**Product**
A robot vacuum cleaner that also mops, with a docking station that charges it and empties its dust by itself.

**Who needs it, and why**
Households with pets or children that want clean floors daily, but don't want to empty a small dust box after every run.

**Goals**
- Vacuum and mop hard floors in one pass; vacuum short-pile carpet.
- Map rooms up to 7 m across, also in the dark.
- Dispose of dust at most every six weeks, at 60 ml a day, without raising a cloud.
- Routine emptying, filling, washing and clearing of hair without tools.

**Robot**
- Passes under furniture 110 mm above the floor and between chair legs 400 mm apart.
- Crosses door sills of 18 mm.
- At least 0.25 m/s, and 40 minutes at full suction on one charge.
- Suction 4 kPa.
- At least 300 ml of dirt and 200 ml of water on board.

**Dock**
- Tower within 300 mm wide, 300 mm deep and 460 mm high.
- With the robot docked, no more than 700 mm from the wall, mains plug excluded.
- Suction 20 kPa; 230 V, 830 W.
- Regional mains cords end in an IEC C13 connector.

**Both**
- Together under 7.5 kg, so that one person carries the box home.
- Indoor use among dust, hair and splashed water.
- Household appliance safety to IEC 60335; any laser class 1.

**Business**
- 60,000 sets a year.
- Shop price €399, which leaves about €110 for factory cost, robot and dock together.
- Processes and suppliers are open.

**Design reasoning**

**What the brief asks in forces**

I budget 3.6 kg for the robot with dirt and water, or 35 N. If carpet resists with a third of that, each wheel pushes 6 N; at a 35 mm radius that is 0.21 N m. The dock's 20 kPa loads its chamber far more than any hand does.

**Decisions**

1. **Seeing the room within 110 mm.** A camera alone fails in the dark. A turning laser range finder with 8 m reach covers 7 m rooms. It needs a free view, so it stands in a turret above the 76 mm lid. The turret's crown is at 99.9 mm.

2. **Sharing the round plan.** The body is 345 mm across. The wheels stand on its middle line, 235 mm apart, so it turns on the spot. The roller lies between them, the bin behind it, and the tank fills the rear. If the robot backed into its dock, the dust duct would have to pass the tank. It therefore docks nose first: a duct runs from the bin over the roller to a port under the chin.

3. **Driving without stealing roller width.** A motor in line with the axle would reach in to 77 mm from the centre (107.5 − 31), before any gears. The roller's carrier reaches out to 99 mm. So the motor lies 58 mm ahead of the axle, and the gear case between them is the suspension arm.
   - Three spur stages give 52/12 × 48/12 × 47/13 = 62.7:1.
   - A 5 W brushed motor at 6,000 rpm gives 8 mN m; times 62.7, less a quarter for losses, that is 0.37 N m against 0.21.
   - At a 1 N m stall the last mesh carries 1/0.0188 = 53 N. On 5 mm of module 0.8, with a form factor of 0.3, that is 44 MPa in the acetal pinion, below its yield of about 65.
   - A 6800 ball bearing carries the wheel.

4. **Crossing a sill.** A 50° chin and sloping caster cheeks lift the nose. The bumper's hem stands at 20.5 mm. Each arm drops 29°, which lowers the wheel 28 mm. With the arm up, its spring pulls 9.4 N at 31.5 mm above the pivot, so it presses the wheel down with 9.4 × 31.5/58 = 5.1 N.

5. **A roller that follows the floor, on a tight air path.** The roller floats 6.8 mm on a carrier pivoted 51 mm ahead of it. A bellows would pull on the carrier and catch hair. Instead, a shield curved at 79 mm about the pivot slides on a foam wiper; suction on that arc gives no moment. An 8 W motor through 7.4:1 gives 0.059 N m; less a sixth for the losses of two meshes, that is 0.049 against the 0.05 needed. This leaves no margin, so a stronger motor or a higher ratio has to be worked out before release. Six silicone vanes lead dirt to the throat.

6. **Reaching corners.** One three-armed side brush sweeps 9 mm past the side. Its 2 W motor through 46.7:1 gives 0.07 N m after losses, against 0.06 needed. A screw would need a tool whenever hair is cleared, so the brush's soft hub, bored 6.2 mm, snaps over a 7.2 mm head on the shaft.

7. **Two suctions in one bin.** The robot's bought 4 kPa fan draws through a pleated filter. A rubber flap closes the emptying duct: the robot's fan pulls it shut, the dock's blower pulls it open. No actuator is needed.

8. **Water behind the wheels.** The tank holds 240 ml. A pump feeds four holes over a mop plate that floats 2.4 mm each way on two springs. Full, the tank pulls the nose up with 0.24 kg × 132 mm. A 0.17 kg steel block 110 mm ahead of the axle returns about 60% of that.

9. **Dust out of sight for six weeks.** A cyclone needs no bags, but its cup raises dust when tipped out. A 3.2 l fleece bag lasts 3.2/0.06 = 53 days. Suction on the door is about 435 N (20 kPa over 170 × 129 mm, less the corners). The door closes onto a rigid lip inside its seal, so this force goes straight into the chamber's 3 mm walls. The bag stands above the blower, which keeps the tower's footprint small.

10. **Holding the robot on the nozzle.** Two tongues, 2.2 mm thick, reach under the robot. Guides centre the tyres, which drop into wells. Sprung bronze contacts meet plated brass pads. With a full tank the nose is too light for the contacts and the port seal, so a ribbed ledge on the tower reaches 12 mm over it, 1 mm above the deck. The ribs slope up by 4 mm toward the robot, to take in a nose that has already risen. The robot must be drawn back before it is lifted.

11. **Cost.** €110 rules out brushless drive motors and cut gears. The four geared drives share moulded gears: three motor pinions, three first gears and four second gears come from three moulds.

**Making 60,000 sets**

- Shells, ducts, bin and tank: injection-moulded ABS. One cavity at 40 s a shot needs 670 hours a year. The shapes get walls of 2 to 2.5 mm, which also hold the mass down, and 0.6° to 1° of draft.
- Dock shells and bag chamber: flame-retardant ABS; blower housing: flame-retardant polypropylene.
- Gears: acetal against nylon at every mesh, greased. Arms and gear cases: acetal.
- Turret, bumper window and dock door: polycarbonate.
- Tyres, flap and blower mount: moulded rubber. Seals and dock filters: die-cut foam.
- Roller core: extruded. Pads and contacts: stamped strip. Counterweight: pressed and sintered steel, since its sides are straight.
- Bought: motors, fan, blower, pump, range finder, battery, sensors, bearings, pleated filter, bag, 24 V supply, relay and C14 inlet.

**Leads and hoses**

- Wheel leads enter at the motor's tail, near the pivot, so they mainly twist as the arm swings.
- The top shell's leads have loops that let it lift 100 mm while plugged in; the battery's plug comes 50 mm out of the belly.
- The tank's hose coupling closes itself. The tank bay has walls and a roof against the electrics, with narrow slots at its catch and ledges.
- All mains parts stand on the dock's base. The back shell carries no lead.

**Assembly and service**

1. Build the wheel, roller carrier, side brush drive and lidar modules on the bench.
2. Fit caster, pads, cliff sensors and the modules except the lidar to the chassis, then counterweight, fan, pump, main board, duct, bin and rear band.
3. Build lid, lidar, buttons and bumper onto the top shell. Plug in its leads and close it with six screws from below.
4. Add battery, roller, guard, side brush, tank and mop from outside.
5. Build the dock upward from its base; back shell and duct hatch go on last.

Bin, tank, mop, side brush, roller guard and bag come off by hand. The hatch under the dock opens with four screws to clear a blockage.

**Check against the brief**

- Vacuum and mop in one pass: provided; cleaning, also of short-pile carpet, to be tested. The mop must be unclipped by hand for carpet.
- Mapping 7 m, also in the dark: the range finder is rated for 8 m; its reach through the turret's wall is to be tested.
- Six weeks of dust: met, 53 days. The bag's sleeve draws shut as it comes off.
- No tools: missed in one place; the caster comes out only with the robot opened. It must pull out downward by hand on a snap-in stem, which has to be worked out so that it bears the push of a sill and still lets go by hand. Its hold and the side brush's are to be tested.
- 110 mm furniture: met, 99.9 mm.
- 400 mm gap: met, 354 mm with the brush tips.
- 18 mm sill: missed. With the caster on the sill, the belly clears its edge only down to 57 mm ahead of the axle (10 + 18 × 57/128 = 18). After that it rubs until the wheels climb. Tilted so, the mop's rear edge would have to give 12 mm (18 × 87/128) and has 2.4; it props up the tail and leaves the wheels their springs' 10 N of the robot's 35. Stronger wheel springs are needed, worked out against the empty robot's weight and then tried on the sill. They and the hand-released caster aren't in the model below yet, and both must be before its release.
- Speed: met, 0.30 m/s at 82 rpm against 0.25.
- Running time: 3.2 Ah/3.7 A = 52 minutes with a new battery, against 40; met until it is down to 77% of its capacity (3.7 A × 40/60 h = 2.5 Ah).
- Robot suction 4 kPa and dock suction 20 kPa: the fan's and blower's ratings; losses in the ducts to be tested. How far the bag chamber's 3 mm walls bend under 20 kPa has yet to be calculated.
- Dirt and water: met, about 340 ml and 240 ml against 300 and 200.
- Tower: met, 264 × 272 × 412 mm with the ledge, within 300 × 300 × 460. From the wall: met, 605 mm of 700.
- 230 V, 830 W: met, 800 W blower plus 30 W supply. C13 cord: met by the C14 inlet.
- Mass: 6.4 kg estimated, against 7.5; to be weighed.
- 60,000 a year: met for moulding, with 670 of a year's 8,760 hours for a single part and 2,700 for the four second gears. Assembly time isn't shown; it has to be worked out.
- Dust, hair and splashed water: to be tested.
- IEC 60335: to be tested. Laser: bought as class 1.
- €110: not costed; parts, moulds and assembly must be added up first. Brushed motors, shared gears and foam seals serve it.

**Weak spots**

- The spring presses a wheel down with only 5 N, and with less as the wheel drops, so grip is low when the belly rests on something. A stronger spring could lift a light robot off its stops, so the one that the sill calls for must be sized for both.
- With tank and bin full and the mop off, I estimate the centre of mass only 7 mm ahead of the axle. That leaves under 2 N of nose weight at the dock, while two contacts at 2 N and the port seal push up. By these figures the nose lifts. The block has no room to grow, so the dock's ledge stops the nose after 1 mm. The contacts' force and the seal's squeeze at that height must be worked out, and charging in that state tested, before release.
- The roller has no speed sensor; a jam shows only in its motor current. The limit that tells it from carpet is still to be set.

design.py (build123d, millimetres) builds the pieces and their assembly, and ends with product, the parts list, where each made piece names the folder of its shop programs. Its other words: bodies: what moves as one, the first standing still; joins: how the copies of a body hold; joints: a tree, each at 0 in the pose drawn; stops: copies that meet at the end of a range; couples: gears, screws, belts and cables; followers: pushed along until they touch; rolls: how it runs on the floor; springs: their two ends; cables: drawn only; order: each copy with the way it comes from, and how far; show: about six seconds of the product at work; along: threaded on before the wire is fixed; bends: pressed aside as the other moves; limbs: a latch, tab or flap that bends as part of its piece; yearly: how many are made in a year; spec: the ratings, loads, sizes and flows of such a product; drives: what moves each axis. Part 1 of 5:

FILE: design.py
"""Robot vacuum and mop with its self-emptying dock. The robot faces +y, toward the dock."""

import math

from build123d import *


# ---- Mouldings
WALL = 2.5  # chassis and dock shells
THIN = 2  # covers and small housings
DRAFT, SLIGHT = 1, 0.6  # degrees; the second on deep walls, bores and seats
PLAY = 0.2  # between mouldings that move
GRIP = 0.04  # interference of a press fit; knurls and grooves stand 0.1 over it and are not drawn
GLUE = 0.1  # play of a seat that is bonded
BOSS, PILOT, CLEAR = 6.4, 2.3, 3.2  # for 2.9 thread-forming screws
SMALL_PILOT, SMALL_CLEAR = 1.7, 2.4  # for 2.2 thread-forming screws
SIDES = (1, -1)  # right, left

# ---- Body
BODY_R = 172.5
DECK = 75
BAND = 51  # where the grey band meets the dark chassis
RIM = 33  # lower edge of the side wall
FLOOR = 10  # clearance under the belly
BELLY_Y, BELLY_A, BELLY_B = 26, 156, 138  # the belly's flat, an ellipse
CHIN_Y, CHIN_SLOPE = 158.5, 50  # the ramp that lifts the nose onto a 20 mm step
INSIDE = FLOOR + WALL
UNDER_DECK = DECK - THIN
UNDER_TRAY = UNDER_DECK - THIN  # the top shell is sunk under the lid
LID_R, LID_TOP = 138, 76
SEAM = 0.7
GUIDE_POSTS = [(128, 98), (-128, 98)]
REAR_POSTS = [(158, -24), (-158, -24), (128, -98), (-128, -98)]
CASE_POSTS = GUIDE_POSTS + REAR_POSTS
POST_TIP = 5.6
BUTTONS, BUTTON_D, BUTTON_RISE = [(-66, -50), (-44, -64)], 13, 2.4
LIGHT, LIGHT_D = (-55, 9), 7
POWER_SLOT = (-66, -18)
HINGE_X, HINGE_Y, HINGE_Z, HINGE_W, LID_SWING = 22, 143, 70.8, 18, 95  # ahead of the turret
HINGE_PIN, HINGE_PIN_D, LID_RIBS, LID_RIB_Y = 50, 4, 7, 110
HINGE_R = LID_TOP - HINGE_Z
LID_MAGNETS = [(112, -66), (-112, -66)]
MAGNET_D, MAGNET_H, LID_MAGNET_GAP = 6, 3, 0.8
DOME_FLANGE, BUTTON_FLOAT = 1.4, 0.4  # under each button and lens; a button's free lift

# ---- Bumper
BUMPER_TRAVEL = 4
BUMPER_END = 34
BUMPER_FOOT, BUMPER_TOP = BAND + PLAY, UNDER_DECK - 0.3
BUMPER_HEM = 20.5  # its skirt just clears the 20 mm step that the robot climbs
NOSE_Y, NOSE_SET_BACK = BUMPER_END - BUMPER_TRAVEL - 0.5, 2.9  # from there on the tub makes room for the skirt
BUMPER_SPRING_X, BUMPER_SPRING_Y, BUMPER_SPRING_Z = 34, (151, 168), 67.5
BUMPER_SPRING_D, BUMPER_SPRING_WIRE = 6, 0.45
BUMPER_SWITCH = (104, 114, 61)
SWITCH_T, SWITCH_PITCH, SWITCH_PIN, SWITCH_PILOT, SWITCH_PRESSED = 5.8, 6.5, 1.85, 1.6, 6.1  # subminiature microswitch 13 x 6
WINDOW_W, WINDOW_Z = 20, 55
EYE_Y, EYE_Z, EYE_EAR = 159, 64, 22  # obstacle sensor
WALL_EYE, WALL_EYE_EAR = (157.5, 45), 13

# ---- Gears: module, teeth
SHIFT = 0.3  # plus on pinions, minus on wheels
MOTOR_PINION, FIRST_WHEEL = (0.5, 12), (0.5, 52)
FIRST_PINION, SECOND_WHEEL = (0.6, 12), (0.6, 48)
SECOND_PINION = (0.8, 13)
WHEEL_GEAR, BRUSH_GEAR, ROLLER_GEAR = (0.8, 47), (0.8, 35), (0.8, 32)
ROLLER_PINION = (0.6, 16)
LAYERS = [(2.5, 5.5), (6, 10), (10.5, 15.5)]  # the three meshes, from the motor's face
CASE_DEPTH = 16
GEAR_PIN, PIN_FLOOR = 2, 1  # the pins lie in blind holes
HEX = 8  # output shafts, across flats
JOURNAL = 10


def centres(pinion, wheel):
    return pinion[0] * (pinion[1] + wheel[1]) / 2


def step_up(pinion, wheel):
    return -wheel[1] / pinion[1]


def polar(r, angle, about=(0, 0)):
    return about[0] + r * math.cos(math.radians(angle)), about[1] + r * math.sin(math.radians(angle))


FIRST_X = centres(MOTOR_PINION, FIRST_WHEEL)
SECOND_X = FIRST_X + centres(FIRST_PINION, SECOND_WHEEL)
ARM = SECOND_X + centres(SECOND_PINION, WHEEL_GEAR)
NOSE_R = 14.5  # every gear case, round its motor

# ---- Wheel modules
TRACK = 235
WHEEL_R, WHEEL_W, HUB_R = 35, 20, 29
TREAD_BLOCKS, TREAD_DEPTH = 20, 2
ARM_X = TRACK / 2 + WHEEL_W / 2 + 1
ARM_R = 22.2
ARM_SCREWS = [(24, 18.5), (24, -18.5), (ARM + 23.5, 0)]
ARM_DROP = 29  # degrees: the wheel falls 28
AXLE_END, HUB_WEB = -11, (-10, -12.2)
SLEEVE_D, SLEEVE_L, STUB_D = 28.6, 26.5, 8
HORN_LEAN, HORN_W, HORN_EYE, HORN_PEG = 14, 9.5, 32.5, 28.5
WELL_X, WELL_Y, WELL_WALL = (105.5, 149.2), (-38, 76), 2.3
HOUSING_ROOF = WHEEL_R + ARM_R
HOUSING_SCREWS = [(126, -46.5), (157.5, 8), (113, 82.5)]
SPRING_X = ARM_X + CASE_DEPTH + THIN / 2
SPRING_POST_Y, SPRING_Z, WHEEL_SPRING_D, WHEEL_SPRING_WIRE = -25, 66.5, 7.5, 0.8
WHEEL_MOTOR = dict(d=24.4, length=30.8, boss=6.4, rise=1.5, tabs=2, shaft=2, reach=8, screws=8.5, thread=3)  # 370 can

# ---- Roller
ROLLER_Y, ROLLER_R = 15, 20
ROLLER_X, ROLLER_SLIP = (-68, 83.5), 6.6  # with the guard off it slips that far out of its socket
ROLLER_L = ROLLER_X[1] - ROLLER_X[0]
VANE_R, VANES, VANE_TWIST = ROLLER_R + 0.2, 6, 0.8  # the vanes wipe the floor; degrees a mm
SLEEVE_R, CORE_R, CORE_BORE = 13, 11, 11
PEG = 6.6
TUNNEL_R = ROLLER_R + 1.2
CARRIER_X, CARRIER_SOLE = (-74, 99), 5
CARRIER_PIVOT, CARRIER_STUB = (66, ROLLER_R), 4.4
CARRIER_ARMS = [(0, 1), (76, -1)]  # x, and the way its stub points
CARRIER_SCREWS = [polar(28, a, (ROLLER_Y, ROLLER_R)) for a in (70, 130)]
GUARD_HOOKS = [(-20, 1), (86, 1), (-55, -1), (86, -1)]  # x, front or rear
THROAT_X, THROAT_Z = (24, 70), (25, 40)
SHIELD_R = 79  # about the carrier's pivot
FRAME_SCREWS, FRAME_SEAT = [(13.5, -17.5), (80.5, -17.5)], 34
GUARD_SLOT, SKID_Y = 29, (42.1, 54)
BAY_X, BAY_Y = (-91.5, 102.5), (-14, 43.5)
BAY_RIM = 18
ROLLER_MID = centres(ROLLER_PINION, SECOND_WHEEL)
ROLLER_OUT = ROLLER_MID + centres(SECOND_PINION, ROLLER_GEAR)
ROLLER_SLANT = 15
ROLLER_MOTOR_AT = polar(ROLLER_OUT, ROLLER_SLANT, (ROLLER_Y, ROLLER_R))
ROLLER_CASE_DEPTH, ROLLER_LUG = 12.5, 8.5
ROLLER_LAYERS = [(7.8, 12.2), (2.5, 7.5)]  # the two meshes, from the motor's face
ROLLER_CASE_SCREWS = [(3, 16.5), (3, -16.5), (ROLLER_OUT + 17.3, 0)]
ROLLER_MOTOR = dict(d=27.7, length=37.8, boss=10, rise=2, tabs=5, shaft=2.3, reach=12, screws=8, thread=2.5)  # 385 can

# ---- Side brush
BRUSH, BRUSH_R, BRUSH_ARMS, BRUSH_PARKED = (104, 104), 78, 3, 66  # its tips reach 9 past the body's side
BRUSH_OUT = SECOND_X + centres(SECOND_PINION, BRUSH_GEAR)
BRUSH_HEADING, BRUSH_MOTOR_Z, BRUSH_CASE_R = 150, 36, 17.8
BRUSH_SHAFT, BRUSH_BUSH, BRUSH_HUB_Z, BRUSH_NOSE, BRUSH_WEB = (3, 29.6), 23, (5.4, 8.6), 6, (6.5, 8.5)
BRUSH_HEAD = (7.2, 2.4)  # diameter and height of the shaft's head, which holds the brush
BRUSH_SCREWS = [(24, 18.5), (24, -18.5), (BRUSH_OUT + 8, 17.3)]
BRUSH_MOTOR = dict(d=32, length=19.5, boss=6.4, rise=1.5, tabs=2, shaft=2, reach=8, screws=8.5, thread=3)  # 500 can

# ---- Counterweight, on the back of the side brush's gear case
WEIGHT = [(77, 103), (93, 103), (93, 92), (120, 92), (120, 112), (106, 118), (98, 130), (77, 130)]
WEIGHT_H, WEIGHT_EAR_T, WEIGHT_EAR_W = 21, 5, 8
WEIGHT_SCREWS, WEIGHT_PEGS, WEIGHT_PEG = BRUSH_SCREWS[1:], [(28, 0), (61, 0)], 3  # in the gear case's plan

# ---- Caster
CASTER_Y, CASTER_TRAIL, CASTER_R, CASTER_W = 135, 7, 9, 11
CASTER_WELL_R, CASTER_ROOF, CASTER_STEM = 18, 24, 8

# ---- Lidar
LIDAR = (22, 53)
TURRET_D, TURRET_TOP = 68, 99.5
RING_D, RING_H = 74, 2.4
LIDAR_BASE_Z, LIDAR_BEARING_Z, TABLE_Z, HEAD_R = 59, 63, 72, 28
LIDAR_POSTS = [polar(41, a) for a in (45, 130, 265, 315)]
BELT_Z, BELT_CORD, BELT_SMALL, BELT_LARGE, BELT_SPAN = 65, 1.5, 9.5, 38, 39
LIDAR_MOTOR = dict(d=24.4, length=12.3, boss=6, rise=1.2, tabs=2.5, shaft=2, reach=8, screws=8.5, thread=2)  # 300 can

# ---- Bin and air path
BIN_X, BIN_Y, BIN_Z = (-30, 96), (-104, -24), (15.5, 70.6)
BIN_CORNER = (24, 17)
BIN_DRAFT, BIN_LEAD_IN = 1, 1.5
BIN_GUIDES_X, BIN_GUIDES_Y = (-10, 50), (-40, -70)  # ribs of the well that hold it against its seals
BIN_CATCH_X, BIN_CATCH_Z, BIN_CATCH_W = 45, 58.5, 12
WELL_TOP = 50
FILTER_L, FILTER_T, FILTER_FRAME, PLEATS = 96, 10, 3, 36
FILTER_AT = Location((28, -88, 0), -4.5)  # aslant, so that the clean side widens toward the outlet
BIN_OUTLET, BIN_MAGNET, BIN_MAGNET_Z = ((-97, -79.5), (24.5, 55)), (-23.4, -38), 64
SEAL_T, SEAL_W, SEAL_GAP, SEAL_LIP = 3, 3.2, 2.1, 1.2  # foam, and the rigid lip inside it that keeps suction from rolling it in
FAN, FAN_D, FAN_Z, FAN_INLET = (-80, -68), 64, (21, 42.9), 28
FAN_EARS = [polar(36, a) for a in (60, 120, 305)]
FAN_OUTLET = ((-16, 10), (FAN_Z[0] + 4, FAN_Z[1]))
HOOD_X, HOOD_Y, HOOD_Z, HOOD_GAP = -32.9, (-101, -46), (46, 59), 2.8
HOOD_SCREWS = [(-48, -39), (-48, -99)]
PORT_X, PORT_W, PORT_Y, PORT_TOP = -62, 30, (118, 150), 28  # emptying port under the chin
DUCT_PATH = [(-1, -20), (-1, -2), (PORT_X, 102), (PORT_X, PORT_Y[1])]
DUCT_Z = (50, 67.2)
DUCT_SCREWS = [(-18, 68), (-85.5, 127)]
EXHAUST_X, EXHAUST_Y, EXHAUST_SCREWS = -113.6, (-90.6, -54.8), [(-118, -88), (-143, -51)]
VENTS, VENT_W, VENT_PITCH = 6, 3.4, 5.4

# ---- Water and mop
TANK_X, TANK_Y, TANK_TOP, TANK_RAIL, TANK_STEP = 105, -107.3, BAND - 0.3 - THIN, 3, (86, 3.5)
TANK_CATCH_Y, TANK_CATCH_L, TANK_CATCH_W, TANK_CATCH_DEPTH = -122, 24, 16, 0.9
FILLER, FILLER_D, TANK_OUTLET, TANK_GRIP = (-45, -132), 18, (95, 38.5), (0, -153)
PUMP, PUMP_Z = (123, -64), 22
PUMP_SCREWS = [(PUMP[0] - 15, PUMP[1]), (PUMP[0] + 15, PUMP[1])]
DRIP, NIPPLE, NIPPLE_BORE = (101.4, -45), 3.4, 1.8
COUPLING_D, SPIKE_D = 7, 4
PUMP_PORTS = (225, 139)  # the ways that its inlet and outlet point
RAIL_Z, RAIL_ROWS, RAIL_PITCH, RAIL_PEGS = 7.8, (-38, -32.5, -27), 52, [(-20, -38), (70, -32.5)]
DRIP_HOLES = [(RAIL_PITCH * (k - 1.5), RAIL_ROWS[2]) for k in range(4)]
MOP_X, MOP_FRONT, MOP_CENTRE, MOP_R, CLOTH_T = 105, -19, 85, 172, 3
MOP_TOP = CLOTH_T + 2.4
MOP_FLOAT = RAIL_Z - MOP_TOP  # each way
MOP_HOOK_X, MOP_HOOK_Y, MOP_HOOK_SEAT, MOP_BARB = (110, 111.6), (-51, -43), 19, 1
MOP_SPRINGS, MOP_SPRING_Z, MOP_SPRING_D, MOP_SPRING_WIRE = [(55, -49), (-55, -49)], (MOP_TOP, 13.4), 10, 0.6
TAPES, TAPE = [(-88, -42), (0, -32), (88, -42), (-30, -66), (30, -66)], (25, 16, 0.8)

# ---- Electrics of the robot
BATTERY_X, BATTERY_Y, BATTERY_Z = (-95, 40), (77, 114), (13, 32)
BATTERY_WELL_X = (-104, 50)
BATTERY_SCREWS = [(-99.5, 95.5), (44.5, 95.5)]
BOARD_T = 1.6
MAIN_BOARD_Z = 41
MAIN_BOARD = [(-113, 83), (-100, 78), (-11, 78), (-11, 49), (45, 49), (45, 78), (90, 78), (90, 101), (38, 101), (38, 147), (-36, 147), (-36, 114), (-100, 114), (-113, 106)]
MAIN_BOARD_SCREWS = [(-90, 108), (-70, 83), (42, 83), (24, 108)]
SOCKETS = {
    "battery": (50, 94.6), "right side": (54, 83), "pump": (64.5, 83), "speaker": (74, 83), "right bumper": (83, 95), "right wheel": (28, 82.5), "lidar": (10, 83), "roller": (-20, 82.5),
    "left bumper": (-80, 83), "left wheel": (-92, 83.5), "fan": (-90, 91), "left side": (-105, 91), "panel": (-96, 98.5),
    "side brush": (32, 119), "pads": (28, 142.5), "front cliffs": (16, 142.5), "obstacle": (4, 142.5),
}
BUTTON_SOCKET = (-50, 14.2)
BUTTON_BOARD_Z = 62
BUTTON_BOARD = [(-80, -72), (-36, -72), (-36, -46), (-32, -42), (-32, -34), (-36, -30), (-36, 18), (-80, 18)]
BIN_SENSOR = (-34.6, BIN_MAGNET[1])
BUTTON_BOARD_SCREWS = [(-60, -66), (-46, -46), (-72, 8)]
PAD_X, PAD_Y, PAD_W, PAD_T, PAD_Z, PAD_SEAT = 30, (119, 132), 10, 0.5, 9.5, 18
CLIFFS = [(23, 153, 0), (-23, 153, 180), (131, 83.5, 180), (-131, 83.5, 0)]  # x, y, way of the ear
CLIFF_BODY, CLIFF_EAR, CLIFF_SEAT = (14, 8), 11, 18
SPEAKER, SPEAKER_D, SPEAKER_Z = (42, 60), 20, 17

# ---- Dock
DOCK_W, DOCK_TOP, DOCK_CORNER, DOCK_EDGE = 264, 412, 30, 12
DOCK_FRONT = 180
LEDGE_W, LEDGE_Y = 60, 160  # the ledge over the docked robot's nose
DOCK_SEAM, DOCK_BACK, ROOF_FALL = 194, 432, 20
BASE_Z = (1, 3.5)
DOOR_W, DOOR_Z, DOOR_R, DOOR_T = 185, (217.5, 375.5), 21, 3.5
DOCK_LIGHT_Z, DOCK_LIGHT_D = 176, 15
BEACON_X, BEACON_Z = 10.5, 59  # a left and a right beam
DOOR_AXIS, DOOR_SWING, DOOR_PIN = (187, 208.5), 98, 40
DOOR_NECK_X, DOOR_NECK_W, DOOR_NECK_R, DOOR_TAIL = 58, 32, (13.8, 18.3), 30
DOOR_MAGNETS = [(x, 370.5) for x in (-60, 60, 0)]  # two catches, and one for the door sensor
CHAMBER_X, CHAMBER_Y, CHAMBER_Z, CHAMBER_FLANGE = 87, (182.2, 394), (229.2, 362.5), 188.6
CHAMBER_WALL, FLANGE_T, BLOWER_SPIGOT = 3, 2.2, 52  # the wall bears the blower's 20 kPa
CHAMBER_SCREWS = [(side * 99, z) for side in SIDES for z in (235, 355)]
CHAMBER_RIM, CHAMBER_LIP, CHAMBER_CREST = 2.1, 1.4, 22  # the seal's land outside the wall and on it; height of the roof's ribs
TRAY_X, TRAY_Z, BAG_TOP = 79, 240, 354.5  # ribs keep the bag so far off the chamber's walls
TRAY_SKIDS, SKID_L = [(x, y) for x in (-7.5, 52.5) for y in (285.5, 368.5)], 30  # where the tray's bars cross, either side of the blower's filter
CHAMBER_RIB, CHAMBER_RIB_L = 4.1, 140  # at its root; the draft thins it to 1.2
COLLAR_X, COLLAR_Y, COLLAR_TALL = (-79, -30), (381.5, 383), 50  # the bag's card collar
BAG_SENSOR, FULL_SWITCH = (PORT_X, 317), (30, 255)
BACK_SCREWS = [(-20, 300), (62, 300)]
BACK_LUGS = [(-115, 16), (115, 16)]
FRONT_LUGS = [(-98, 16), (44, 16)]
BAG_INLET_Z, BAG_INLET_D = 295, 26
BLOWER, BLOWER_D, BLOWER_Z, MUFFLER_FLOOR = (22, 282), 110, (172, 217), 30
MUFFLER_TOP, MOUNT_T, MOUNT_H, BAG_SPIGOT = 205, 5, 16, 17
MUFFLER_SCREWS = [polar(36, a) for a in (30, 150, 270)]
OUTLET_W, OUTLET_Z, OUTLET_FOAM, GROMMET, GROMMET_D = 56, (42, 118), 10, (0, 28), 8
HATCH_Y, HATCH_TOP, HATCH_SEAT = (205, 385), 2.3, 5.4
HATCH_SCREWS = [(PORT_X + side * 25.5, y) for side in SIDES for y in (230, 360)]
CONTACT_W, CONTACT_T, CONTACT_ROOT = 8, 0.8, (197, 8)
SUPPLY, SUPPLY_HOLES, SUPPLY_Z = (101, 262), (44.5, 69.9), 12
RELAY, RELAY_EARS = (101, 345), 21
INLET, INLET_Y, INLET_PANEL = (81, 29), DOCK_BACK - WALL, 6
DOCK_BOARD, DOCK_BOARD_Y = ((-32, 32), (48, 188)), 192
DOCK_BOARD_SCREWS = [(side * 26, z) for side in SIDES for z in (56, 180)]
DOCK_SOCKETS = {name: (27, z) for name, z in (("contacts", 74), ("supply", 96), ("relay", 118), ("door", 140), ("bag", 160))}
CASTER_BAY = 33  # the caster swivels freely in it
TONGUE_T, TONGUE_X, TONGUE_END, GUIDE_H = 2.2, (107, 134), -24, 6  # under the wheels
FEET = [(side * 112, y) for side in SIDES for y in (205, 404)] + [(-62, 135)]

# ---- Where the gear cases stand: x runs from the motor to the output, z along the motor's shaft
ARM_AT = {side: Plane((side * ARM_X, ARM, WHEEL_R), (0, -1, 0), (side, 0, 0)).location for side in SIDES}
BRUSH_AT = Plane((*polar(BRUSH_OUT, BRUSH_HEADING, BRUSH), BRUSH_MOTOR_Z), (*polar(-1, BRUSH_HEADING), 0), (0, 0, -1)).location
ROLLER_AT = Plane((CARRIER_X[0], *ROLLER_MOTOR_AT), (0, *polar(-1, ROLLER_SLANT)), (-1, 0, 0)).location
FAN_AT = Location((*FAN, 0))
SIDE = Plane.YZ  # sketches of (y, z), heights along x
FACE = Plane((0, 0, 0), (1, 0, 0), (0, -1, 0))  # sketches of (x, z), heights along -y


# ======== Sketches and features that all pieces use


def disc(d, at=(0, 0)):
    with BuildSketch() as sketch:
        with Locations(tuple(at)):
            Circle(d / 2)
    return sketch.face()


def discs(d, places):
    return [disc(d, at) for at in places]


def ring(outer, inner, at=(0, 0)):
    return (disc(outer, at) - disc(inner, at)).face()


def poly(points, r=0):
    """A polygon; r rounds all its corners, or each by its own radius."""
    points = [tuple(p) for p in points]
    radii = r if isinstance(r, (list, tuple)) else [r] * len(points)
    turning = sum(a[0] * b[1] - a[1] * b[0] for a, b in zip(points, points[1:] + points[:1]))
    with BuildSketch() as sketch:
        Polygon(*(points if turning > 0 else points[::-1]), align=None)
        for corner, radius in zip(points, radii):
            if radius:
                fillet(sketch.vertices().sort_by_distance((*corner, 0))[0], radius)
    return sketch.face()


def rect(x, y, r=0):
    (x0, x1), (y0, y1) = sorted(x), sorted(y)
    return poly([(x0, y0), (x1, y0), (x1, y1), (x0, y1)], r)


def span(middle, width):
    return middle - width / 2, middle + width / 2


def grown(limits, by):
    return min(limits) - by, max(limits) + by


def handed(limits, side):
    return tuple(side * v for v in limits)


def hexagon(flats, at=(0, 0)):
    return poly([polar(flats / math.sqrt(3), 60 * k, at) for k in range(6)])


def lobes(*circles):
    """The outline that a band takes round circles (x, y, r), given anticlockwise."""
    normals = []
    for (x0, y0, r0), (x1, y1, r1) in zip(circles, circles[1:] + circles[:1]):
        normals.append(math.degrees(math.atan2(y1 - y0, x1 - x0) - math.acos((r0 - r1) / math.hypot(x1 - x0, y1 - y0))))
    with BuildSketch() as sketch:
        with BuildLine():
            for k, (x, y, r) in enumerate(circles):
                come, go, following = normals[k - 1], normals[k], circles[(k + 1) % len(circles)]
                ThreePointArc(polar(r, come, (x, y)), polar(r, come + (go - come) % 360 / 2, (x, y)), polar(r, go, (x, y)))
                Line(polar(r, go, (x, y)), polar(following[2], go, following))
        make_face()
    return sketch.face()


def oblong(a, b, width):
    return lobes((*a, width / 2), (*b, width / 2))


def lane(path, width, r=0):
    """A strip of even width along a path, its bends rounded to r at the middle."""
    ways = [math.atan2(b[1] - a[1], b[0] - a[0]) for a, b in zip(path, path[1:])]
    left, right, turns = [], [], []
    for point, come, go in zip(path, ways[:1] + ways, ways + ways[-1:]):
        turn = math.remainder(go - come, math.tau)
        reach, across = width / 2 / math.cos(turn / 2), math.degrees(come + turn / 2) + 90
        left.append(polar(reach, across, point))
        right.append(polar(-reach, across, point))
        turns.append(math.copysign(1, turn) if r and abs(turn) > 1e-6 else 0)
    radii = [t and r + t * width / 2 for t in turns] + [t and r - t * width / 2 for t in turns[::-1]]
    return poly(right + left[::-1], radii)


def teeth(gear, shift):
    """Involute teeth, 20 degrees. A pinion has a tooth toward +x, a wheel a gap toward -x."""
    module, count = gear
    pitch, pressure = module * count / 2, math.radians(20)
    base, root, tip = pitch * math.cos(pressure), pitch - module * (1.25 - shift), pitch + module * (1 + shift)
    thick = module * (math.pi / 2 + 2 * shift * math.tan(pressure) - 0.1)
    start = max(base, root)

    def flank(r, middle, way):
        slope = math.acos(min(base / r, 1))
        half = thick / 2 / pitch + math.tan(pressure) - pressure - math.tan(slope) + slope
        return polar(r, middle + way * math.degrees(half))

    edges, first = [], 0 if shift > 0 else 180 + 180 / count
    for middle in (first + 360 * k / count for k in range(count)):
        rise, fall = ([flank(r, middle, way) for r in (start, (start + tip) / 2, tip)] for way in (-1, 1))
        land = [fall[0], *([flank(root, middle, 1), flank(root, middle + 360 / count, -1)] if root < base else []), flank(start, middle + 360 / count, -1)]
        edges += [Edge.make_three_point_arc(*rise), Edge.make_line(rise[2], fall[2]), Edge.make_three_point_arc(*fall[::-1])]
        edges += [Edge.make_line(a, b) for a, b in zip(land, land[1:])]
    return Face(Wire(edges))


def prism(outline, root, tip, draft=DRAFT, on=Plane.XY):
    """The outline at height root, drawn to height tip and narrowing by the draft."""
    solid = Solid.extrude(outline.face().moved(Location((0, 0, root))), (0, 0, tip - root))
    if draft:
        flanks = [face for face in solid.faces() if abs(face.normal_at().Z) < 0.5]
        solid = solid.draft(flanks, Plane((0, 0, root), z_dir=(0, 0, tip - root)), draft)
    return solid.moved(on.location)


def pad(outlines, root, tip, draft=DRAFT, on=Plane.XY, mode=Mode.ADD):
    outlines = outlines if isinstance(outlines, list) else [outlines]
    add([prism(outline, root, tip, draft, on) for outline in outlines], mode=mode)


def pocket(outlines, mouth, bottom, draft=DRAFT, on=Plane.XY):
    pad(outlines, mouth, bottom, draft, on, Mode.SUBTRACT)


def hole(d, places, start, end, on=Plane.XY):
    pocket(discs(d, places), start, end, 0, on)


def spun(profile, at=(0, 0), r=0, on=Plane.XY):
    """A profile of (radius, height) turned about the upright through at."""
    return Solid.revolve(poly(profile, r).moved(Plane.XZ.location), 360, Axis.Z).moved(on.location * Location((*at, 0)))


def turn(profile, at=(0, 0), r=0, on=Plane.XY, mode=Mode.ADD):
    add(spun(profile, at, r, on), mode=mode)


def pilots(d, places, mouth, bottom, on=Plane.XY):
    pocket(discs(d, places), mouth, bottom, SLIGHT, on)


def lead_in(d, places, mouth, way, size=0.4, on=Plane.XY):
    """Chamfers the mouth of bores that run from it in the way given."""
    cone = [(0, mouth), (d / 2 + size, mouth), (d / 2 - 0.1, mouth + way * (size + 0.1)), (0, mouth + way * (size + 0.1))]
    add([spun(cone, at, on=on) for at in places], mode=Mode.SUBTRACT)


def bosses(places, root, tip, pilot=PILOT, on=Plane.XY):
    """Screw bosses, cored down to the wall that they stand on."""
    way = math.copysign(1, tip - root)
    pad(discs(BOSS + abs(tip - root) / 50, places), root, tip, SLIGHT, on)
    pilots(pilot, places, tip, root, on)
    lead_in(pilot, places, tip, -way, on=on)


def placed(where, points):
    """Points of a module's own plan, as they lie in the product's."""
    return [tuple((where * Location((*point, 0))).position)[:2] for point in points]


def moved_to(points, by):
    return [(x + by[0], y + by[1]) for x, y in points]


def mirrored(points):
    return [(side * x, y) for side in SIDES for x, y in points]


# ======== Gears, shared by the wheel, side brush and roller drives


def make_motor_pinion():
    with BuildPart() as gear:
        pad(teeth(MOTOR_PINION, SHIFT), THIN + 0.3, WHEEL_MOTOR["reach"] - 0.5, 0)
        hole(WHEEL_MOTOR["shaft"] - GRIP, [(0, 0)], 0, 10)
        lead_in(WHEEL_MOTOR["shaft"], [(0, 0)], THIN + 0.3, 1, 0.3)
    return gear.part


def make_first_gear():
    with BuildPart() as gear:
        pad(teeth(FIRST_WHEEL, -SHIFT), *LAYERS[0], 0)
        pad(teeth(FIRST_PINION, SHIFT), LAYERS[0][1], LAYERS[1][1] + 0.3, 0)
        pocket(ring(20, 9), LAYERS[0][1], LAYERS[0][1] - 1)
        hole(GEAR_PIN + 0.1, [(0, 0)], 0, CASE_DEPTH)
        lead_in(GEAR_PIN + 0.1, [(0, 0)], LAYERS[0][0], 1, 0.3)
    return gear.part


def make_second_gear():
    with BuildPart() as gear:
        pad(teeth(SECOND_WHEEL, -SHIFT), *LAYERS[1], 0)
        pad(teeth(SECOND_PINION, SHIFT), LAYERS[1][1], CASE_DEPTH - PLAY, 0)
        pocket(ring(22, 6), LAYERS[1][0], LAYERS[1][0] + 2)
        hole(GEAR_PIN + 0.1, [(0, 0)], 0, CASE_DEPTH)
        lead_in(GEAR_PIN + 0.1, [(0, 0)], LAYERS[1][0], 1, 0.3)
    return gear.part


def make_wheel_gear():
    """Last gear, journals and hexagon axle in one."""
    low, high = LAYERS[2]
    with BuildPart() as gear:
        pad(disc(12.6), high, 4)  # shoulder for the inner ring
        pad(disc(JOURNAL + 0.02), 4, -1, 0)
        pad(hexagon(HEX), -1, AXLE_END, SLIGHT)
        pad(disc(JOURNAL), high, CASE_DEPTH + THIN, 0)
        pocket(disc(6.4), CASE_DEPTH + THIN, 1, SLIGHT)
        pilots(PILOT, [(0, 0)], AXLE_END, 1)
        lead_in(PILOT, [(0, 0)], AXLE_END, 1)
        pad(teeth(WHEEL_GEAR, -SHIFT) - disc(10), low, high, 0)
        pocket(ring(30, 12.6), high, low + 2.2)
    return gear.part


def gear_tray(outline, room, screws, motor, depth):
    """What the three gear cases share: floor, wall, screw lugs and the motor's face. Teeth, pins and journals get a PTFE grease for plastics before a case is shut."""
    pad([outline, *discs(BOSS, screws)], 0, depth)
    pocket(room, depth, THIN)
    hole(motor["boss"] + 0.1, [(0, 0)], 0, THIN)
    hole(motor["thread"] + 0.3, [(0, side * motor["screws"]) for side in SIDES], 0, THIN)


def pin_seats():
    pad(disc(5, (FIRST_X, 0)), THIN, LAYERS[0][0] - 0.1)
    pad(disc(5, (SECOND_X, 0)), THIN, LAYERS[1][0] - 0.1)
    hole(GEAR_PIN - GRIP, [(FIRST_X, 0), (SECOND_X, 0)], PIN_FLOOR, CASE_DEPTH)


def gear_lid(outline, room, screws, clear):
    """The cover of a three-stage case, with a lip that centres it and a thrust boss for the first gear."""
    pad([outline, *discs(BOSS, screws)], CASE_DEPTH, CASE_DEPTH + THIN)
    pad(room & rect((-20, 12), (-20, 20)), CASE_DEPTH, CASE_DEPTH - 1)
    pad(disc(5, (FIRST_X, 0)), CASE_DEPTH, LAYERS[2][0])
    pin_end = PIN_FLOOR + CASE_DEPTH + THIN + 0.1
    pad(discs(5, [(FIRST_X, 0), (SECOND_X, 0)]), CASE_DEPTH + THIN, pin_end + PIN_FLOOR)
    hole(GEAR_PIN + 0.05, [(FIRST_X, 0), (SECOND_X, 0)], 0, pin_end)
    hole(clear, screws, CASE_DEPTH, CASE_DEPTH + THIN)


# ======== Wheel modules


def arm_outline(inset=0):
    return lobes((0, 0, NOSE_R - inset), (ARM, 0, ARM_R - inset))


def make_wheel_arm():
    """Gear case that swings about its motor."""
    with BuildPart() as arm:
        gear_tray(arm_outline(), arm_outline(THIN - 0.1), ARM_SCREWS, WHEEL_MOTOR, CASE_DEPTH)
        pin_seats()
        pad(ring(SLEEVE_D, WHEEL_MOTOR["d"] + 0.2), 0, -SLEEVE_L, SLIGHT)
        pad([rect(span(0, 2), handed((13.2, 15.4), side)) for side in SIDES], 0, WELL_X[0] + 0.3 - ARM_X)  # thrust ribs
        pad(disc(23, (ARM, 0)), 0, -2.2)
        pad(disc(23, (ARM, 0)), THIN, 4)
        pocket(disc(19.02, (ARM, 0)), 4, -1, SLIGHT)  # bearing 6800, shut in by this lip and the gear's shoulder
        hole(17, [(ARM, 0)], -1, -2.2)
        lead_in(19, [(ARM, 0)], 4, -1)
        pilots(SMALL_PILOT, ARM_SCREWS, CASE_DEPTH, CASE_DEPTH - 7)
        pocket(discs(3.2, ARM_SCREWS), 0, CASE_DEPTH - 7)
    return arm.part


def horn_point(r, side):
    return polar(r, -side * (90 + HORN_LEAN))


def arm_cover(side):
    """Closes the arm; carries its outer pivot and the horn that the spring pulls."""
    outside = CASE_DEPTH + THIN
    with BuildPart() as cover:
        pad(oblong(horn_point(8, side), horn_point(HORN_EYE, side), HORN_W), CASE_DEPTH, outside)
        gear_lid(arm_outline(), arm_outline(THIN + 0.1), ARM_SCREWS, SMALL_CLEAR)
        pad(disc(3.6, horn_point(HORN_PEG, side)), CASE_DEPTH, CASE_DEPTH - 8)  # works the drop switch
        pad(disc(STUB_D + 2.4), outside, WELL_X[1] - PLAY - ARM_X)
        pad(disc(STUB_D), outside, outside + 6, SLIGHT)
        pocket(disc(4.8), CASE_DEPTH - 1, outside + 4)
        hole(JOURNAL + PLAY, [(ARM, 0)], CASE_DEPTH, outside)
        lead_in(JOURNAL + PLAY, [(ARM, 0)], CASE_DEPTH, 1)
        hole(2, [horn_point(HORN_EYE + 0.5, side)], CASE_DEPTH, outside)
    return cover.part


def make_right_arm_cover():
    return arm_cover(1)


def make_left_arm_cover():
    return arm_cover(-1)


def tyre_keys(extra):
    return [oblong(polar(HUB_R - 1.2, a), polar(HUB_R + 0.3, a), 2 + extra) for a in range(0, 360, 60)]


def make_wheel_hub():
    """Its face toward the arm lies at z = 0; the skirt round the bearing boss keeps hair out."""
    inner, outer = HUB_WEB
    with BuildPart() as hub:
        pad([disc(2 * HUB_R), *tyre_keys(0)], 0, -WHEEL_W)
        pocket(disc(2 * HUB_R - 4.4), 0, inner)
        pocket(disc(2 * HUB_R - 4.8), -WHEEL_W, outer)
        pad(disc(12.6), inner, -1.6)
        pad(ring(28, 24.4), inner, 0)
        pad([rect((13, HUB_R - 1.5), span(0, 1.5)).rotate(Axis.Z, a) for a in range(0, 360, 60)], outer, 2 - WHEEL_W)
        pocket(hexagon(HEX + 0.05), -1.6, inner, SLIGHT)
        hole(CLEAR, [(0, 0)], inner, outer)
    return hub.part


def make_tyre():
    """Two staggered rows of blocks; stretched over the hub's keys."""
    middle, pitch = -WHEEL_W / 2, 360 / TREAD_BLOCKS
    gap = rect((WHEEL_R - TREAD_DEPTH, WHEEL_R + 1), span(0, 3.4))
    with BuildPart() as tyre:
        turn([(HUB_R - 0.65, 0), (WHEEL_R - 1.5, 0), (WHEEL_R, -2), (WHEEL_R, 2 - WHEEL_W), (WHEEL_R - 1.5, -WHEEL_W), (HUB_R - 1, -WHEEL_W)])
        pocket([gap.rotate(Axis.Z, pitch * k) for k in range(TREAD_BLOCKS)], 0, middle + 0.5, 0)
        pocket([gap.rotate(Axis.Z, pitch * (k + 0.5)) for k in range(TREAD_BLOCKS)], -WHEEL_W, middle - 0.5, 0)
        pocket(tyre_keys(0.1), 0, -WHEEL_W)
    return tyre.part


def well_outline(side, by=0):
    return rect(handed(grown(WELL_X, by), side), grown(WELL_Y, by), 6 + by)


def saddles(side):
    """Half of each pivot bearing is in the chassis, half in the housing."""
    hole(SLEEVE_D - 0.2, [(ARM, WHEEL_R)], side * (WELL_X[0] - 4), side * (WELL_X[0] + 2), SIDE)
    hole(STUB_D + PLAY, [(ARM, WHEEL_R)], side * (WELL_X[1] - 2), side * (WELL_X[1] + 4), SIDE)


HORN_STOP = ARM - (ARM_R + THIN) * math.tan(math.radians(ARM_DROP - HORN_LEAN)) - HORN_W / 2 / math.cos(math.radians(ARM_DROP - HORN_LEAN))
DROP_SWITCH = (ARM_X + 5, ARM - HORN_PEG * math.sin(math.radians(ARM_DROP - HORN_LEAN)) - 1.8 - SWITCH_PRESSED, HOUSING_ROOF + THIN)


def switch_holes(x, y):
    """The outer one takes a screw, the inner one a locating pin."""
    return [(x + side * math.copysign(SWITCH_PITCH / 2, x), y) for side in SIDES]


def wheel_housing(side):
    """Roof of the wheel well: the arm's two stops, the spring's post and the drop switch's seat."""
    top, tyre = HOUSING_ROOF + THIN, handed((WELL_X[0] + 0.6, ARM_X + 0.2), side)
    ears, (screw, pin) = [(side * x, y) for x, y in HOUSING_SCREWS], switch_holes(side * DROP_SWITCH[0], DROP_SWITCH[1])
    with BuildPart() as housing:
        pad(well_outline(side, WELL_WALL), WHEEL_R, top)
        pad([oblong(at, (side * 127, 19), 9) for at in ears], WHEEL_R, WHEEL_R + THIN)
        pocket(well_outline(side), WHEEL_R, HOUSING_ROOF)
        pad(rect(grown(tyre, 1.8), (-30.8, 32.8), 3), top, UNDER_TRAY - 0.3)
        pocket(rect(tyre, (-29, 31), 1.5), HOUSING_ROOF, UNDER_TRAY)
        pocket(rect(handed((ARM_X + 7, SPRING_X + 1.8), side), (HORN_STOP, WELL_Y[1] - 4)), HOUSING_ROOF, top, 0)
        pad(disc(4.4, (side * SPRING_X, SPRING_POST_Y)), top, UNDER_DECK - 0.5)
        pad([rect(span(side * SPRING_X, 1.8), (SPRING_POST_Y - 9, SPRING_POST_Y)), rect(span(side * SPRING_X, 8), span(SPRING_POST_Y, 1.8))], top, SPRING_Z - 1.2)  # braces the post up to the hook
        pad(disc(SWITCH_PIN, pin), top, top + 3, 0)
        pad(disc(4.6, screw), HOUSING_ROOF, HOUSING_ROOF - 2.8)
        pilots(SWITCH_PILOT, [screw], top, HOUSING_ROOF - 2.8)
        saddles(side)
        hole(CLEAR, ears, WHEEL_R, WHEEL_R + THIN)
    return housing.part


def make_right_wheel_housing():
    return wheel_housing(1)


def make_left_wheel_housing():
    return wheel_housing(-1)


WHEEL_SPRING_Y = (SPRING_POST_Y + 2.15, ARM + (SPRING_Z - WHEEL_R - 3.75) * math.tan(math.radians(HORN_LEAN)) - HORN_W / 2 / math.cos(math.radians(HORN_LEAN)))


def coil(d, wire, length):
    with BuildPart() as spring:
        pad(ring(d, d - 2 * wire), 0, length, 0)
    return spring.part


def make_wheel_spring():
    return coil(WHEEL_SPRING_D, WHEEL_SPRING_WIRE, WHEEL_SPRING_Y[1] - WHEEL_SPRING_Y[0])


# ======== Roller and its floating carrier

ROLLER_AXIS = (ROLLER_Y, ROLLER_R)
CARRIER_LIFT = math.degrees(math.asin((DUCT_Z[0] - ROLLER_R - TUNNEL_R - THIN) / (CARRIER_PIVOT[0] - ROLLER_Y)))
CAP_X = (ROLLER_X[1] + THIN + 0.3, ROLLER_X[1] + THIN + 4.1)
PIVOT_CAPS = [(x + way * 5.4, CARRIER_PIVOT[0]) for x, way in CARRIER_ARMS]
PIVOT_SCREWS = moved_to(PIVOT_CAPS, (0, -9))
CARRIER_BOSS_TIP = CARRIER_X[0] + THIN - ROLLER_LUG


def tunnel_room():
    ends = (CARRIER_X[0] + 2.2, CARRIER_X[1] - 2.2)
    vault = prism(disc(2 * TUNNEL_R, ROLLER_AXIS), *CARRIER_X, 0, SIDE) & prism(rect(ends, span(ROLLER_Y, 60)), ROLLER_R, 50)
    return vault.fuse(prism(rect(ends, span(ROLLER_Y, 2 * TUNNEL_R)), ROLLER_R, CARRIER_SOLE - 1, -DRAFT))


def throat_bore():
    return prism(rect(THROAT_X, THROAT_Z, 3), SHIELD_R + 1 - CARRIER_PIVOT[0], -ROLLER_Y + 5, on=FACE)


def about_pivot(r):
    """All that lies within r of the carrier's pivot."""
    return prism(disc(2 * r, CARRIER_PIVOT), -BODY_R, BODY_R, 0, SIDE)


def swung(r, angle):
    """(y, z) behind the carrier's pivot, that many degrees above it."""
    return polar(r, 180 - angle, CARRIER_PIVOT)


def swing_to(z, r=SHIELD_R):
    return math.degrees(math.asin((z - CARRIER_PIVOT[1]) / r))


def make_roller_carrier():
    """Tunnel over the roller, with the suction throat behind, and ahead two pivot arms whose skids lift it over a step."""
    outer, (x0, x1) = TUNNEL_R + THIN, CARRIER_X
    flange = lobes((*ROLLER_AXIS, outer - 0.5), *[(*at, 4.6) for at in CARRIER_SCREWS])
    toe = CARRIER_SOLE - THIN + 0.2
    skid = poly([(ROLLER_Y + TUNNEL_R + 1, ROLLER_R), (ROLLER_Y + TUNNEL_R + 1, CARRIER_SOLE), (SKID_Y[0], CARRIER_SOLE), (SKID_Y[0] + 0.1, toe), (SKID_Y[0] + 1.2, toe), (SKID_Y[1] - 0.2, FLOOR + 1), (SKID_Y[1], ROLLER_R)])
    with BuildPart() as carrier:
        add(prism(disc(2 * outer, ROLLER_AXIS), x0, x1, 0, SIDE) & prism(rect((x0 - 5, x1), span(ROLLER_Y, 60)), ROLLER_R, 50))
        pad(rect((x0 - 5, x1), span(ROLLER_Y, 2 * outer)), ROLLER_R, CARRIER_SOLE)
        add(prism(flange, x0, x0 + 4, 0, SIDE) & prism(rect((x0 - 5, x0 + 2.8), span(ROLLER_Y, 60)), ROLLER_R, 55))
        pocket(rect((x0 - 9, x0), span(ROLLER_Y, 60)), 0, 60, 0)
        add(prism(rect(grown(THROAT_X, THIN), grown(THROAT_Z, THIN), 5), -ROLLER_Y + 6, SHIELD_R - CARRIER_PIVOT[0], SLIGHT, FACE) & about_pivot(SHIELD_R - THIN))
        for x, way in CARRIER_ARMS:
            arm = rect(span(x, 3), (ROLLER_Y + TUNNEL_R - 1, CARRIER_PIVOT[0] + 3.5))
            add([prism(arm, ROLLER_R, ROLLER_R + 7), prism(arm, ROLLER_R, ROLLER_R - 3.5), prism(disc(CARRIER_STUB, CARRIER_PIVOT), x, x + way * 9, 0, SIDE)])
            add(prism(skid, x - 2, x + 2, 0, SIDE) & prism(arm, ROLLER_R, 0))
        ledges = [rect(span(x, 10), (ROLLER_Y + way * (outer - 1), ROLLER_Y + way * (outer + 1.2))) for x, way in GUARD_HOOKS]
        rests = [rect(span(x, 6), (BAY_Y[0] - 3.5, ROLLER_Y - outer + 1)) for x in (-35, 6)]
        pad(ledges + rests, ROLLER_R, BAY_RIM)
        add([tunnel_room(), throat_bore()], mode=Mode.SUBTRACT)
        for width, start, end in ((17.8, x0 - 1, x0 + 4), (JOURNAL + 1, x1 - 4, x1 + 1)):
            pocket(lobes((ROLLER_Y, 0, width / 2 + 0.6), (*ROLLER_AXIS, width / 2)), start, end, 0, SIDE)
        pad(discs(BOSS + 0.1, CARRIER_SCREWS), x0, CARRIER_BOSS_TIP, SLIGHT, SIDE)  # they enter the gear case's lugs
        pilots(PILOT, CARRIER_SCREWS, CARRIER_BOSS_TIP, x0 + 4, SIDE)
    return carrier.part


def pivot_cap_outline():
    return rect(span(0, 7), (-13, 5.5), 1)


def make_pivot_cap():
    with BuildPart() as cap:
        pad([disc(CARRIER_STUB + 2 * THIN), rect((-14, 6), (0, THIN))], -4, 4, 0, SIDE)
        pad(pivot_cap_outline(), 0, 6, mode=Mode.INTERSECT)
        hole(CARRIER_STUB + PLAY, [(0, 0)], -4, 4, SIDE)
        hole(CLEAR, [(0, -9)], 0, THIN)
    return cap.part


def guard_windows(top=ROLLER_R - 0.2):
    """Under each barb, so that the mould needs no slide."""
    face = TUNNEL_R + THIN + 1.4
    return [prism(rect(span(x, 8.6), (ROLLER_Y + way * (face - 3.4), ROLLER_Y + way * (face + 0.3))), CARRIER_SOLE - THIN, top) for x, way in GUARD_HOOKS]


def make_roller_guard():
    """Sole plate. Its four hooks snap over the carrier's ledges and let go at 8 N each; two posts keep the roller in its socket."""
    face, under = TUNNEL_R + THIN + 1.4, CARRIER_SOLE - THIN
    hook = [(face, CARRIER_SOLE), (face + 2, CARRIER_SOLE), (face + 1.3, ROLLER_R + 3), (face, ROLLER_R + 3), (face - 0.8, ROLLER_R + 1), (face - 0.8, ROLLER_R + 0.6), (face, ROLLER_R - 0.2)]
    with BuildPart() as guard:
        pad(rect((CARRIER_X[0] + 0.5, CARRIER_X[1]), span(ROLLER_Y, 2 * face + 4.4), 3), CARRIER_SOLE, under, 25)
        add([prism(poly([(ROLLER_Y + way * y, z) for y, z in hook]), x - 5, x + 5, 0, SIDE) & prism(rect(span(x, 8), span(ROLLER_Y, 70)), under, 30) for x, way in GUARD_HOOKS])
        for x, height in (((CARRIER_X[0] + 2.5, CARRIER_X[0] + 4), 3), ((CAP_X[1] + 0.1, CARRIER_X[1] - 2.3), 11)):
            pad([rect(x, span(ROLLER_Y + way * 18.5, 2.6)) for way in SIDES], CARRIER_SOLE, CARRIER_SOLE + height, SLIGHT)
        pocket(rect(grown(ROLLER_X, 1.5), span(ROLLER_Y, GUARD_SLOT), 1), CARRIER_SOLE, under, 0)
        add(guard_windows(), mode=Mode.SUBTRACT)
    return guard.part


def make_floor_lip():
    """Behind the roller: it stops the dirt that the roller throws back, and makes the air come in from ahead."""
    edge, under = ROLLER_Y - GUARD_SLOT / 2, CARRIER_SOLE - THIN
    with BuildPart() as lip:
        pad(poly([(edge - 6, under), (edge - 6, under - 1), (edge - 1, under - 1), (edge - 1, 0), (edge, 0), (edge, under)]), 0, ROLLER_L, 0)
    return lip.part


FRAME_BORE = (grown(THROAT_X, 0.5), (THROAT_Z[0] - 0.5, swung(SHIELD_R, swing_to(THROAT_Z[1]) + CARRIER_LIFT)[1] + 0.5))  # the throat stays within it over the whole float
WIPER_R = SHIELD_R + SEAL_GAP
WIPER_W = math.degrees(SEAL_W / WIPER_R)
WIPER_SWING = grown([swing_to(z, SHIELD_R) for z in grown(FRAME_BORE[1], SEAL_LIP)], WIPER_W)


def frame_outline(by=0):
    return rect(*[grown(v, by) for v in FRAME_BORE], 2 + by)


def make_throat_shield():
    """Welded on the throat. Its face is an arc about the carrier's pivot, so it slides on the wiper without a gap, and suction gives it no moment."""
    heights = [swung(SHIELD_R, angle)[1] for angle in (WIPER_SWING[0] - CARRIER_LIFT, WIPER_SWING[1])]
    with BuildPart() as shield:
        pad(rect(grown(FRAME_BORE[0], SEAL_LIP + SEAL_W + 0.6), heights, 2), 20, 0, 0, FACE)
        add(about_pivot(SHIELD_R) - about_pivot(SHIELD_R - THIN), mode=Mode.INTERSECT)
        add([prism(rect(span(x, 1.4), grown(THROAT_Z, -3)), 20, 0, 0, FACE) & (about_pivot(SHIELD_R - 1) - about_pivot(SHIELD_R - THIN - 1.2)) for x in grown(THROAT_X, THIN + 0.6)])  # locate it for welding
        pocket(rect(THROAT_X, THROAT_Z, 3), 20, 0, 0, FACE)
    return shield.part


def make_throat_wiper():
    """Soft foam with a slippery fabric face: it drags 0.5 N, a third of what the carrier's weight overcomes."""
    (low, high), radii = WIPER_SWING, (WIPER_R - SEAL_T, WIPER_R)
    with BuildPart() as wiper:
        for inset, narrower, mode in ((0, 0, Mode.ADD), (SEAL_W, WIPER_W, Mode.SUBTRACT)):
            fan = poly([CARRIER_PIVOT, swung(100, low + narrower), swung(100, high - narrower)])
            pad(ring(2 * radii[1], 2 * radii[0], CARRIER_PIVOT) & fan, *grown(FRAME_BORE[0], SEAL_LIP + SEAL_W - inset), 0, SIDE, mode)
    return wiper.part


def before_bin(gap):
    """All that lies more than the gap ahead of the bin's front wall."""
    return prism(poly([*[(BIN_Y[1] - bin_face(z) + gap, z) for z in (0, DECK)], (20, DECK), (20, 0)]), -BODY_R, BODY_R, 0, SIDE)


def make_throat_frame():
    """Stands in the chassis between the floating throat and the bin, with a seal on either face."""
    middle = -BIN_Y[1] - 5
    with BuildPart() as frame:
        for by, gap in ((SEAL_LIP + SEAL_W, SEAL_GAP), (SEAL_LIP - 0.1, 0.5)):
            add([(prism(frame_outline(by), middle, end, SLIGHT, FACE) & before_bin(gap)) - about_pivot(SHIELD_R + gap) for end in (0, -BIN_Y[1] + 2)])
        ears = rect(grown([x for x, _ in FRAME_SCREWS], 3.8), (FRAME_SEAT, FRAME_SEAT + WALL))
        add([prism(ears, middle, end, SLIGHT, FACE) for end in (middle - 4.8, middle + 2)])
        for end in (0, -BIN_Y[1] + 2):
            pocket(frame_outline(-0.15), middle, end, -SLIGHT, FACE)
        hole(CLEAR, FRAME_SCREWS, FRAME_SEAT, FRAME_SEAT + WALL)
    return frame.part


def make_throat_seal():
    with BuildPart() as seal:
        pad(frame_outline(SEAL_LIP + SEAL_W) - frame_outline(SEAL_LIP), 0, SEAL_T, 0)
    return seal.part


def roller_case_outline(inset=0):
    middle = (ROLLER_MID, 0, 17.6 - inset)
    return lobes((0, 0, NOSE_R - inset), middle, (ROLLER_OUT, 0, 16.1 - inset), middle)

def make_roller_gear_case():
    lugs = [(ROLLER_OUT - (y - ROLLER_Y) * math.cos(s) - (z - ROLLER_R) * math.sin(s), (z - ROLLER_R) * math.cos(s) - (y - ROLLER_Y) * math.sin(s)) for y, z in CARRIER_SCREWS for s in [math.radians(ROLLER_SLANT)]]
    with BuildPart() as case:
        pad(lobes((ROLLER_OUT - 8, 0, 8), *[(*at, 4.2) for at in lugs[::-1]]), 0, THIN)
        gear_tray(roller_case_outline(), roller_case_outline(THIN - 0.1), ROLLER_CASE_SCREWS, ROLLER_MOTOR, ROLLER_CASE_DEPTH)
        pad(discs(BOSS + 3.4, lugs), 0, ROLLER_LUG)
        pad(disc(17.6, (ROLLER_OUT, 0)), 0, -THIN)  # centres the case in the carrier
        hole(14 + PLAY, [(ROLLER_OUT, 0)], -THIN, THIN)
        hole(GEAR_PIN - GRIP, [(ROLLER_MID, 0)], 0, THIN)
        pocket(discs(BOSS + 0.4, lugs), 0, ROLLER_LUG - THIN, SLIGHT)
        hole(CLEAR, lugs, 0, ROLLER_LUG)
        pilots(SMALL_PILOT, ROLLER_CASE_SCREWS, ROLLER_CASE_DEPTH, 0)
    return case.part


def make_roller_gear_cover():
    with BuildPart() as cover:
        pad([roller_case_outline(), *discs(BOSS, ROLLER_CASE_SCREWS)], ROLLER_CASE_DEPTH, ROLLER_CASE_DEPTH + THIN)
        pad(ring(8.8, 4.6, (ROLLER_OUT, 0)) & rect((ROLLER_OUT, ROLLER_OUT + 6), span(0, 12)), ROLLER_CASE_DEPTH, ROLLER_LAYERS[1][1] + PLAY)  # thrust face, clear of the second gear
        pad(disc(5, (ROLLER_MID, 0)), ROLLER_CASE_DEPTH + THIN, ROLLER_CASE_DEPTH + THIN + PIN_FLOOR)
        for d, places in ((GEAR_PIN + 0.05, [(ROLLER_MID, 0)]), (4.15, [(ROLLER_OUT, 0)]), (SMALL_CLEAR, ROLLER_CASE_SCREWS)):
            hole(d, places, ROLLER_CASE_DEPTH, ROLLER_CASE_DEPTH + THIN)
    return cover.part


def make_roller_pinion():
    with BuildPart() as gear:
        pad(teeth(ROLLER_PINION, SHIFT), *ROLLER_LAYERS[0], 0)
        hole(ROLLER_MOTOR["shaft"] - GRIP, [(0, 0)], 0, 15)
        lead_in(ROLLER_MOTOR["shaft"], [(0, 0)], ROLLER_LAYERS[0][0], 1, 0.3)
    return gear.part


def make_roller_gear():
    """Its hub holds the square socket that drives the roller."""
    low, high = ROLLER_LAYERS[1]
    with BuildPart() as gear:
        pad(disc(14), low, -THIN, SLIGHT)
        pad(disc(4), high, ROLLER_CASE_DEPTH + THIN, 0)
        pad(teeth(ROLLER_GEAR, -SHIFT), low, high, 0)
        pocket(ring(19, 12), high, low + 2)
        pocket(disc(JOURNAL + 0.3), -THIN, 0)
        pocket(rect(span(0, PEG + 0.15), span(0, PEG + 0.15)), 0, 5, SLIGHT)
    return gear.part


def core_outline(by=0):
    return disc(2 * (CORE_R + by)).cut(*[disc(3 - 2 * by, polar(CORE_R + 0.3, 60 * k + 30)) for k in range(6)]).face()


def make_roller_core():
    """Extruded, with six flutes that key the sleeve."""
    with BuildPart() as core:
        pad(core_outline() - hexagon(CORE_BORE), 0, ROLLER_L, 0)
    return core.part


def make_roller_sleeve():
    """Its vanes form a V that sweeps the dirt from both ends to the throat, and they meet the floor a little at a time."""
    apex = ROLLER_X[1] - sum(THROAT_X) / 2
    vane = poly([(SLEEVE_R - 1, -1.05), (VANE_R, -0.6), (VANE_R, 0.6), (SLEEVE_R - 1, 1.05)])
    section = disc(2 * SLEEVE_R).fuse(*[vane.rotate(Axis.Z, 360 * k / VANES) for k in range(VANES)]).face().moved(Location((0, 0, apex)))
    with BuildPart() as sleeve:
        add([Solid.extrude_linear_with_rotation(section, (0, 0, apex), (0, 0, run), VANE_TWIST * run) for run in (-apex, ROLLER_L - apex)])
        pocket(core_outline(-0.1), 0, ROLLER_L, 0)
    return sleeve.part


def make_roller_plug():
    """Holds the sleeve at either end; its square drives, its journal runs in the cap."""
    with BuildPart() as plug:
        pad(disc(2 * SLEEVE_R), 0, THIN)
        pad(hexagon(CORE_BORE + 2 * GRIP), 0, -10, SLIGHT)
        pad(disc(JOURNAL), THIN, 5.8, SLIGHT)
        pad(rect(span(0, PEG), span(0, PEG), 0.8), 5.8, 10.3, SLIGHT)
        pocket(disc(6.6), -10, 3.8)
        pocket(disc(3), 3.8, 8.5)
    return plug.part


def make_roller_cap():
    """Bearing of the roller's free end, shut in by the carrier and the guard."""
    r, sole, thick = TUNNEL_R - 0.15, CARRIER_SOLE - ROLLER_R, CAP_X[1] - CAP_X[0]
    with BuildPart() as cap:
        pad(poly([(-r, sole), (r, sole), (r, r), (-r, r)], [0, 0, r - 0.5, r - 0.5]), 0, thick)
        pocket(ring(25, 15), thick, thick - THIN)
        hole(JOURNAL + PLAY, [(0, 0)], 0, 4)
        lead_in(JOURNAL + PLAY, [(0, 0)], 0, 1)
    return cap.part


# ======== Side brush


def brush_case_outline(inset=0):
    middle = (SECOND_X, 0, BRUSH_CASE_R - inset)
    return lobes((0, 0, NOSE_R - inset), middle, (BRUSH_OUT, 0, BRUSH_CASE_R - inset), middle)


def make_brush_gear_case():
    with BuildPart() as case:
        gear_tray(brush_case_outline(), brush_case_outline(THIN - 0.1), BRUSH_SCREWS, BRUSH_MOTOR, CASE_DEPTH)
        pin_seats()
        pad(disc(7.6, (BRUSH_OUT, 0)), THIN, LAYERS[2][0] - PLAY)
        pocket(disc(4.25, (BRUSH_OUT, 0)), LAYERS[2][0], THIN, SLIGHT)
        pocket(discs(CLEAR + 0.2, BRUSH_SCREWS), CASE_DEPTH, 0, SLIGHT)
        pad(discs(WEIGHT_PEG, WEIGHT_PEGS), 0, -WEIGHT_PEG)  # locate the counterweight
        chamfer(case.edges().group_by(Axis.Z)[0], 0.5)
    return case.part


def make_brush_gear_cover():
    with BuildPart() as cover:
        gear_lid(brush_case_outline(), brush_case_outline(THIN + 0.1), BRUSH_SCREWS, CLEAR)
        pad(disc(14, (BRUSH_OUT, 0)), CASE_DEPTH + THIN, BRUSH_BUSH)
        pocket(disc(JOURNAL + PLAY, (BRUSH_OUT, 0)), CASE_DEPTH, BRUSH_BUSH, SLIGHT)
        lead_in(JOURNAL + PLAY, [(BRUSH_OUT, 0)], CASE_DEPTH, 1)
    return cover.part


def make_counterweight():
    """Keeps the nose on its caster against a full tank behind the wheels; at the dock, the ledge holds it down."""
    screws, pegs = placed(BRUSH_AT, WEIGHT_SCREWS), placed(BRUSH_AT, WEIGHT_PEGS)
    with BuildPart() as weight:
        pad(poly(WEIGHT, 3), 0, WEIGHT_H, 0)
        pad([oblong(screw, (screw[0], peg[1]), WEIGHT_EAR_W) for screw, peg in zip(screws, pegs)], 0, WEIGHT_EAR_T, 0)
        hole(CLEAR, screws, 0, WEIGHT_EAR_T)
        hole(WEIGHT_PEG + PLAY, pegs, 0, WEIGHT_H)
    return weight.part
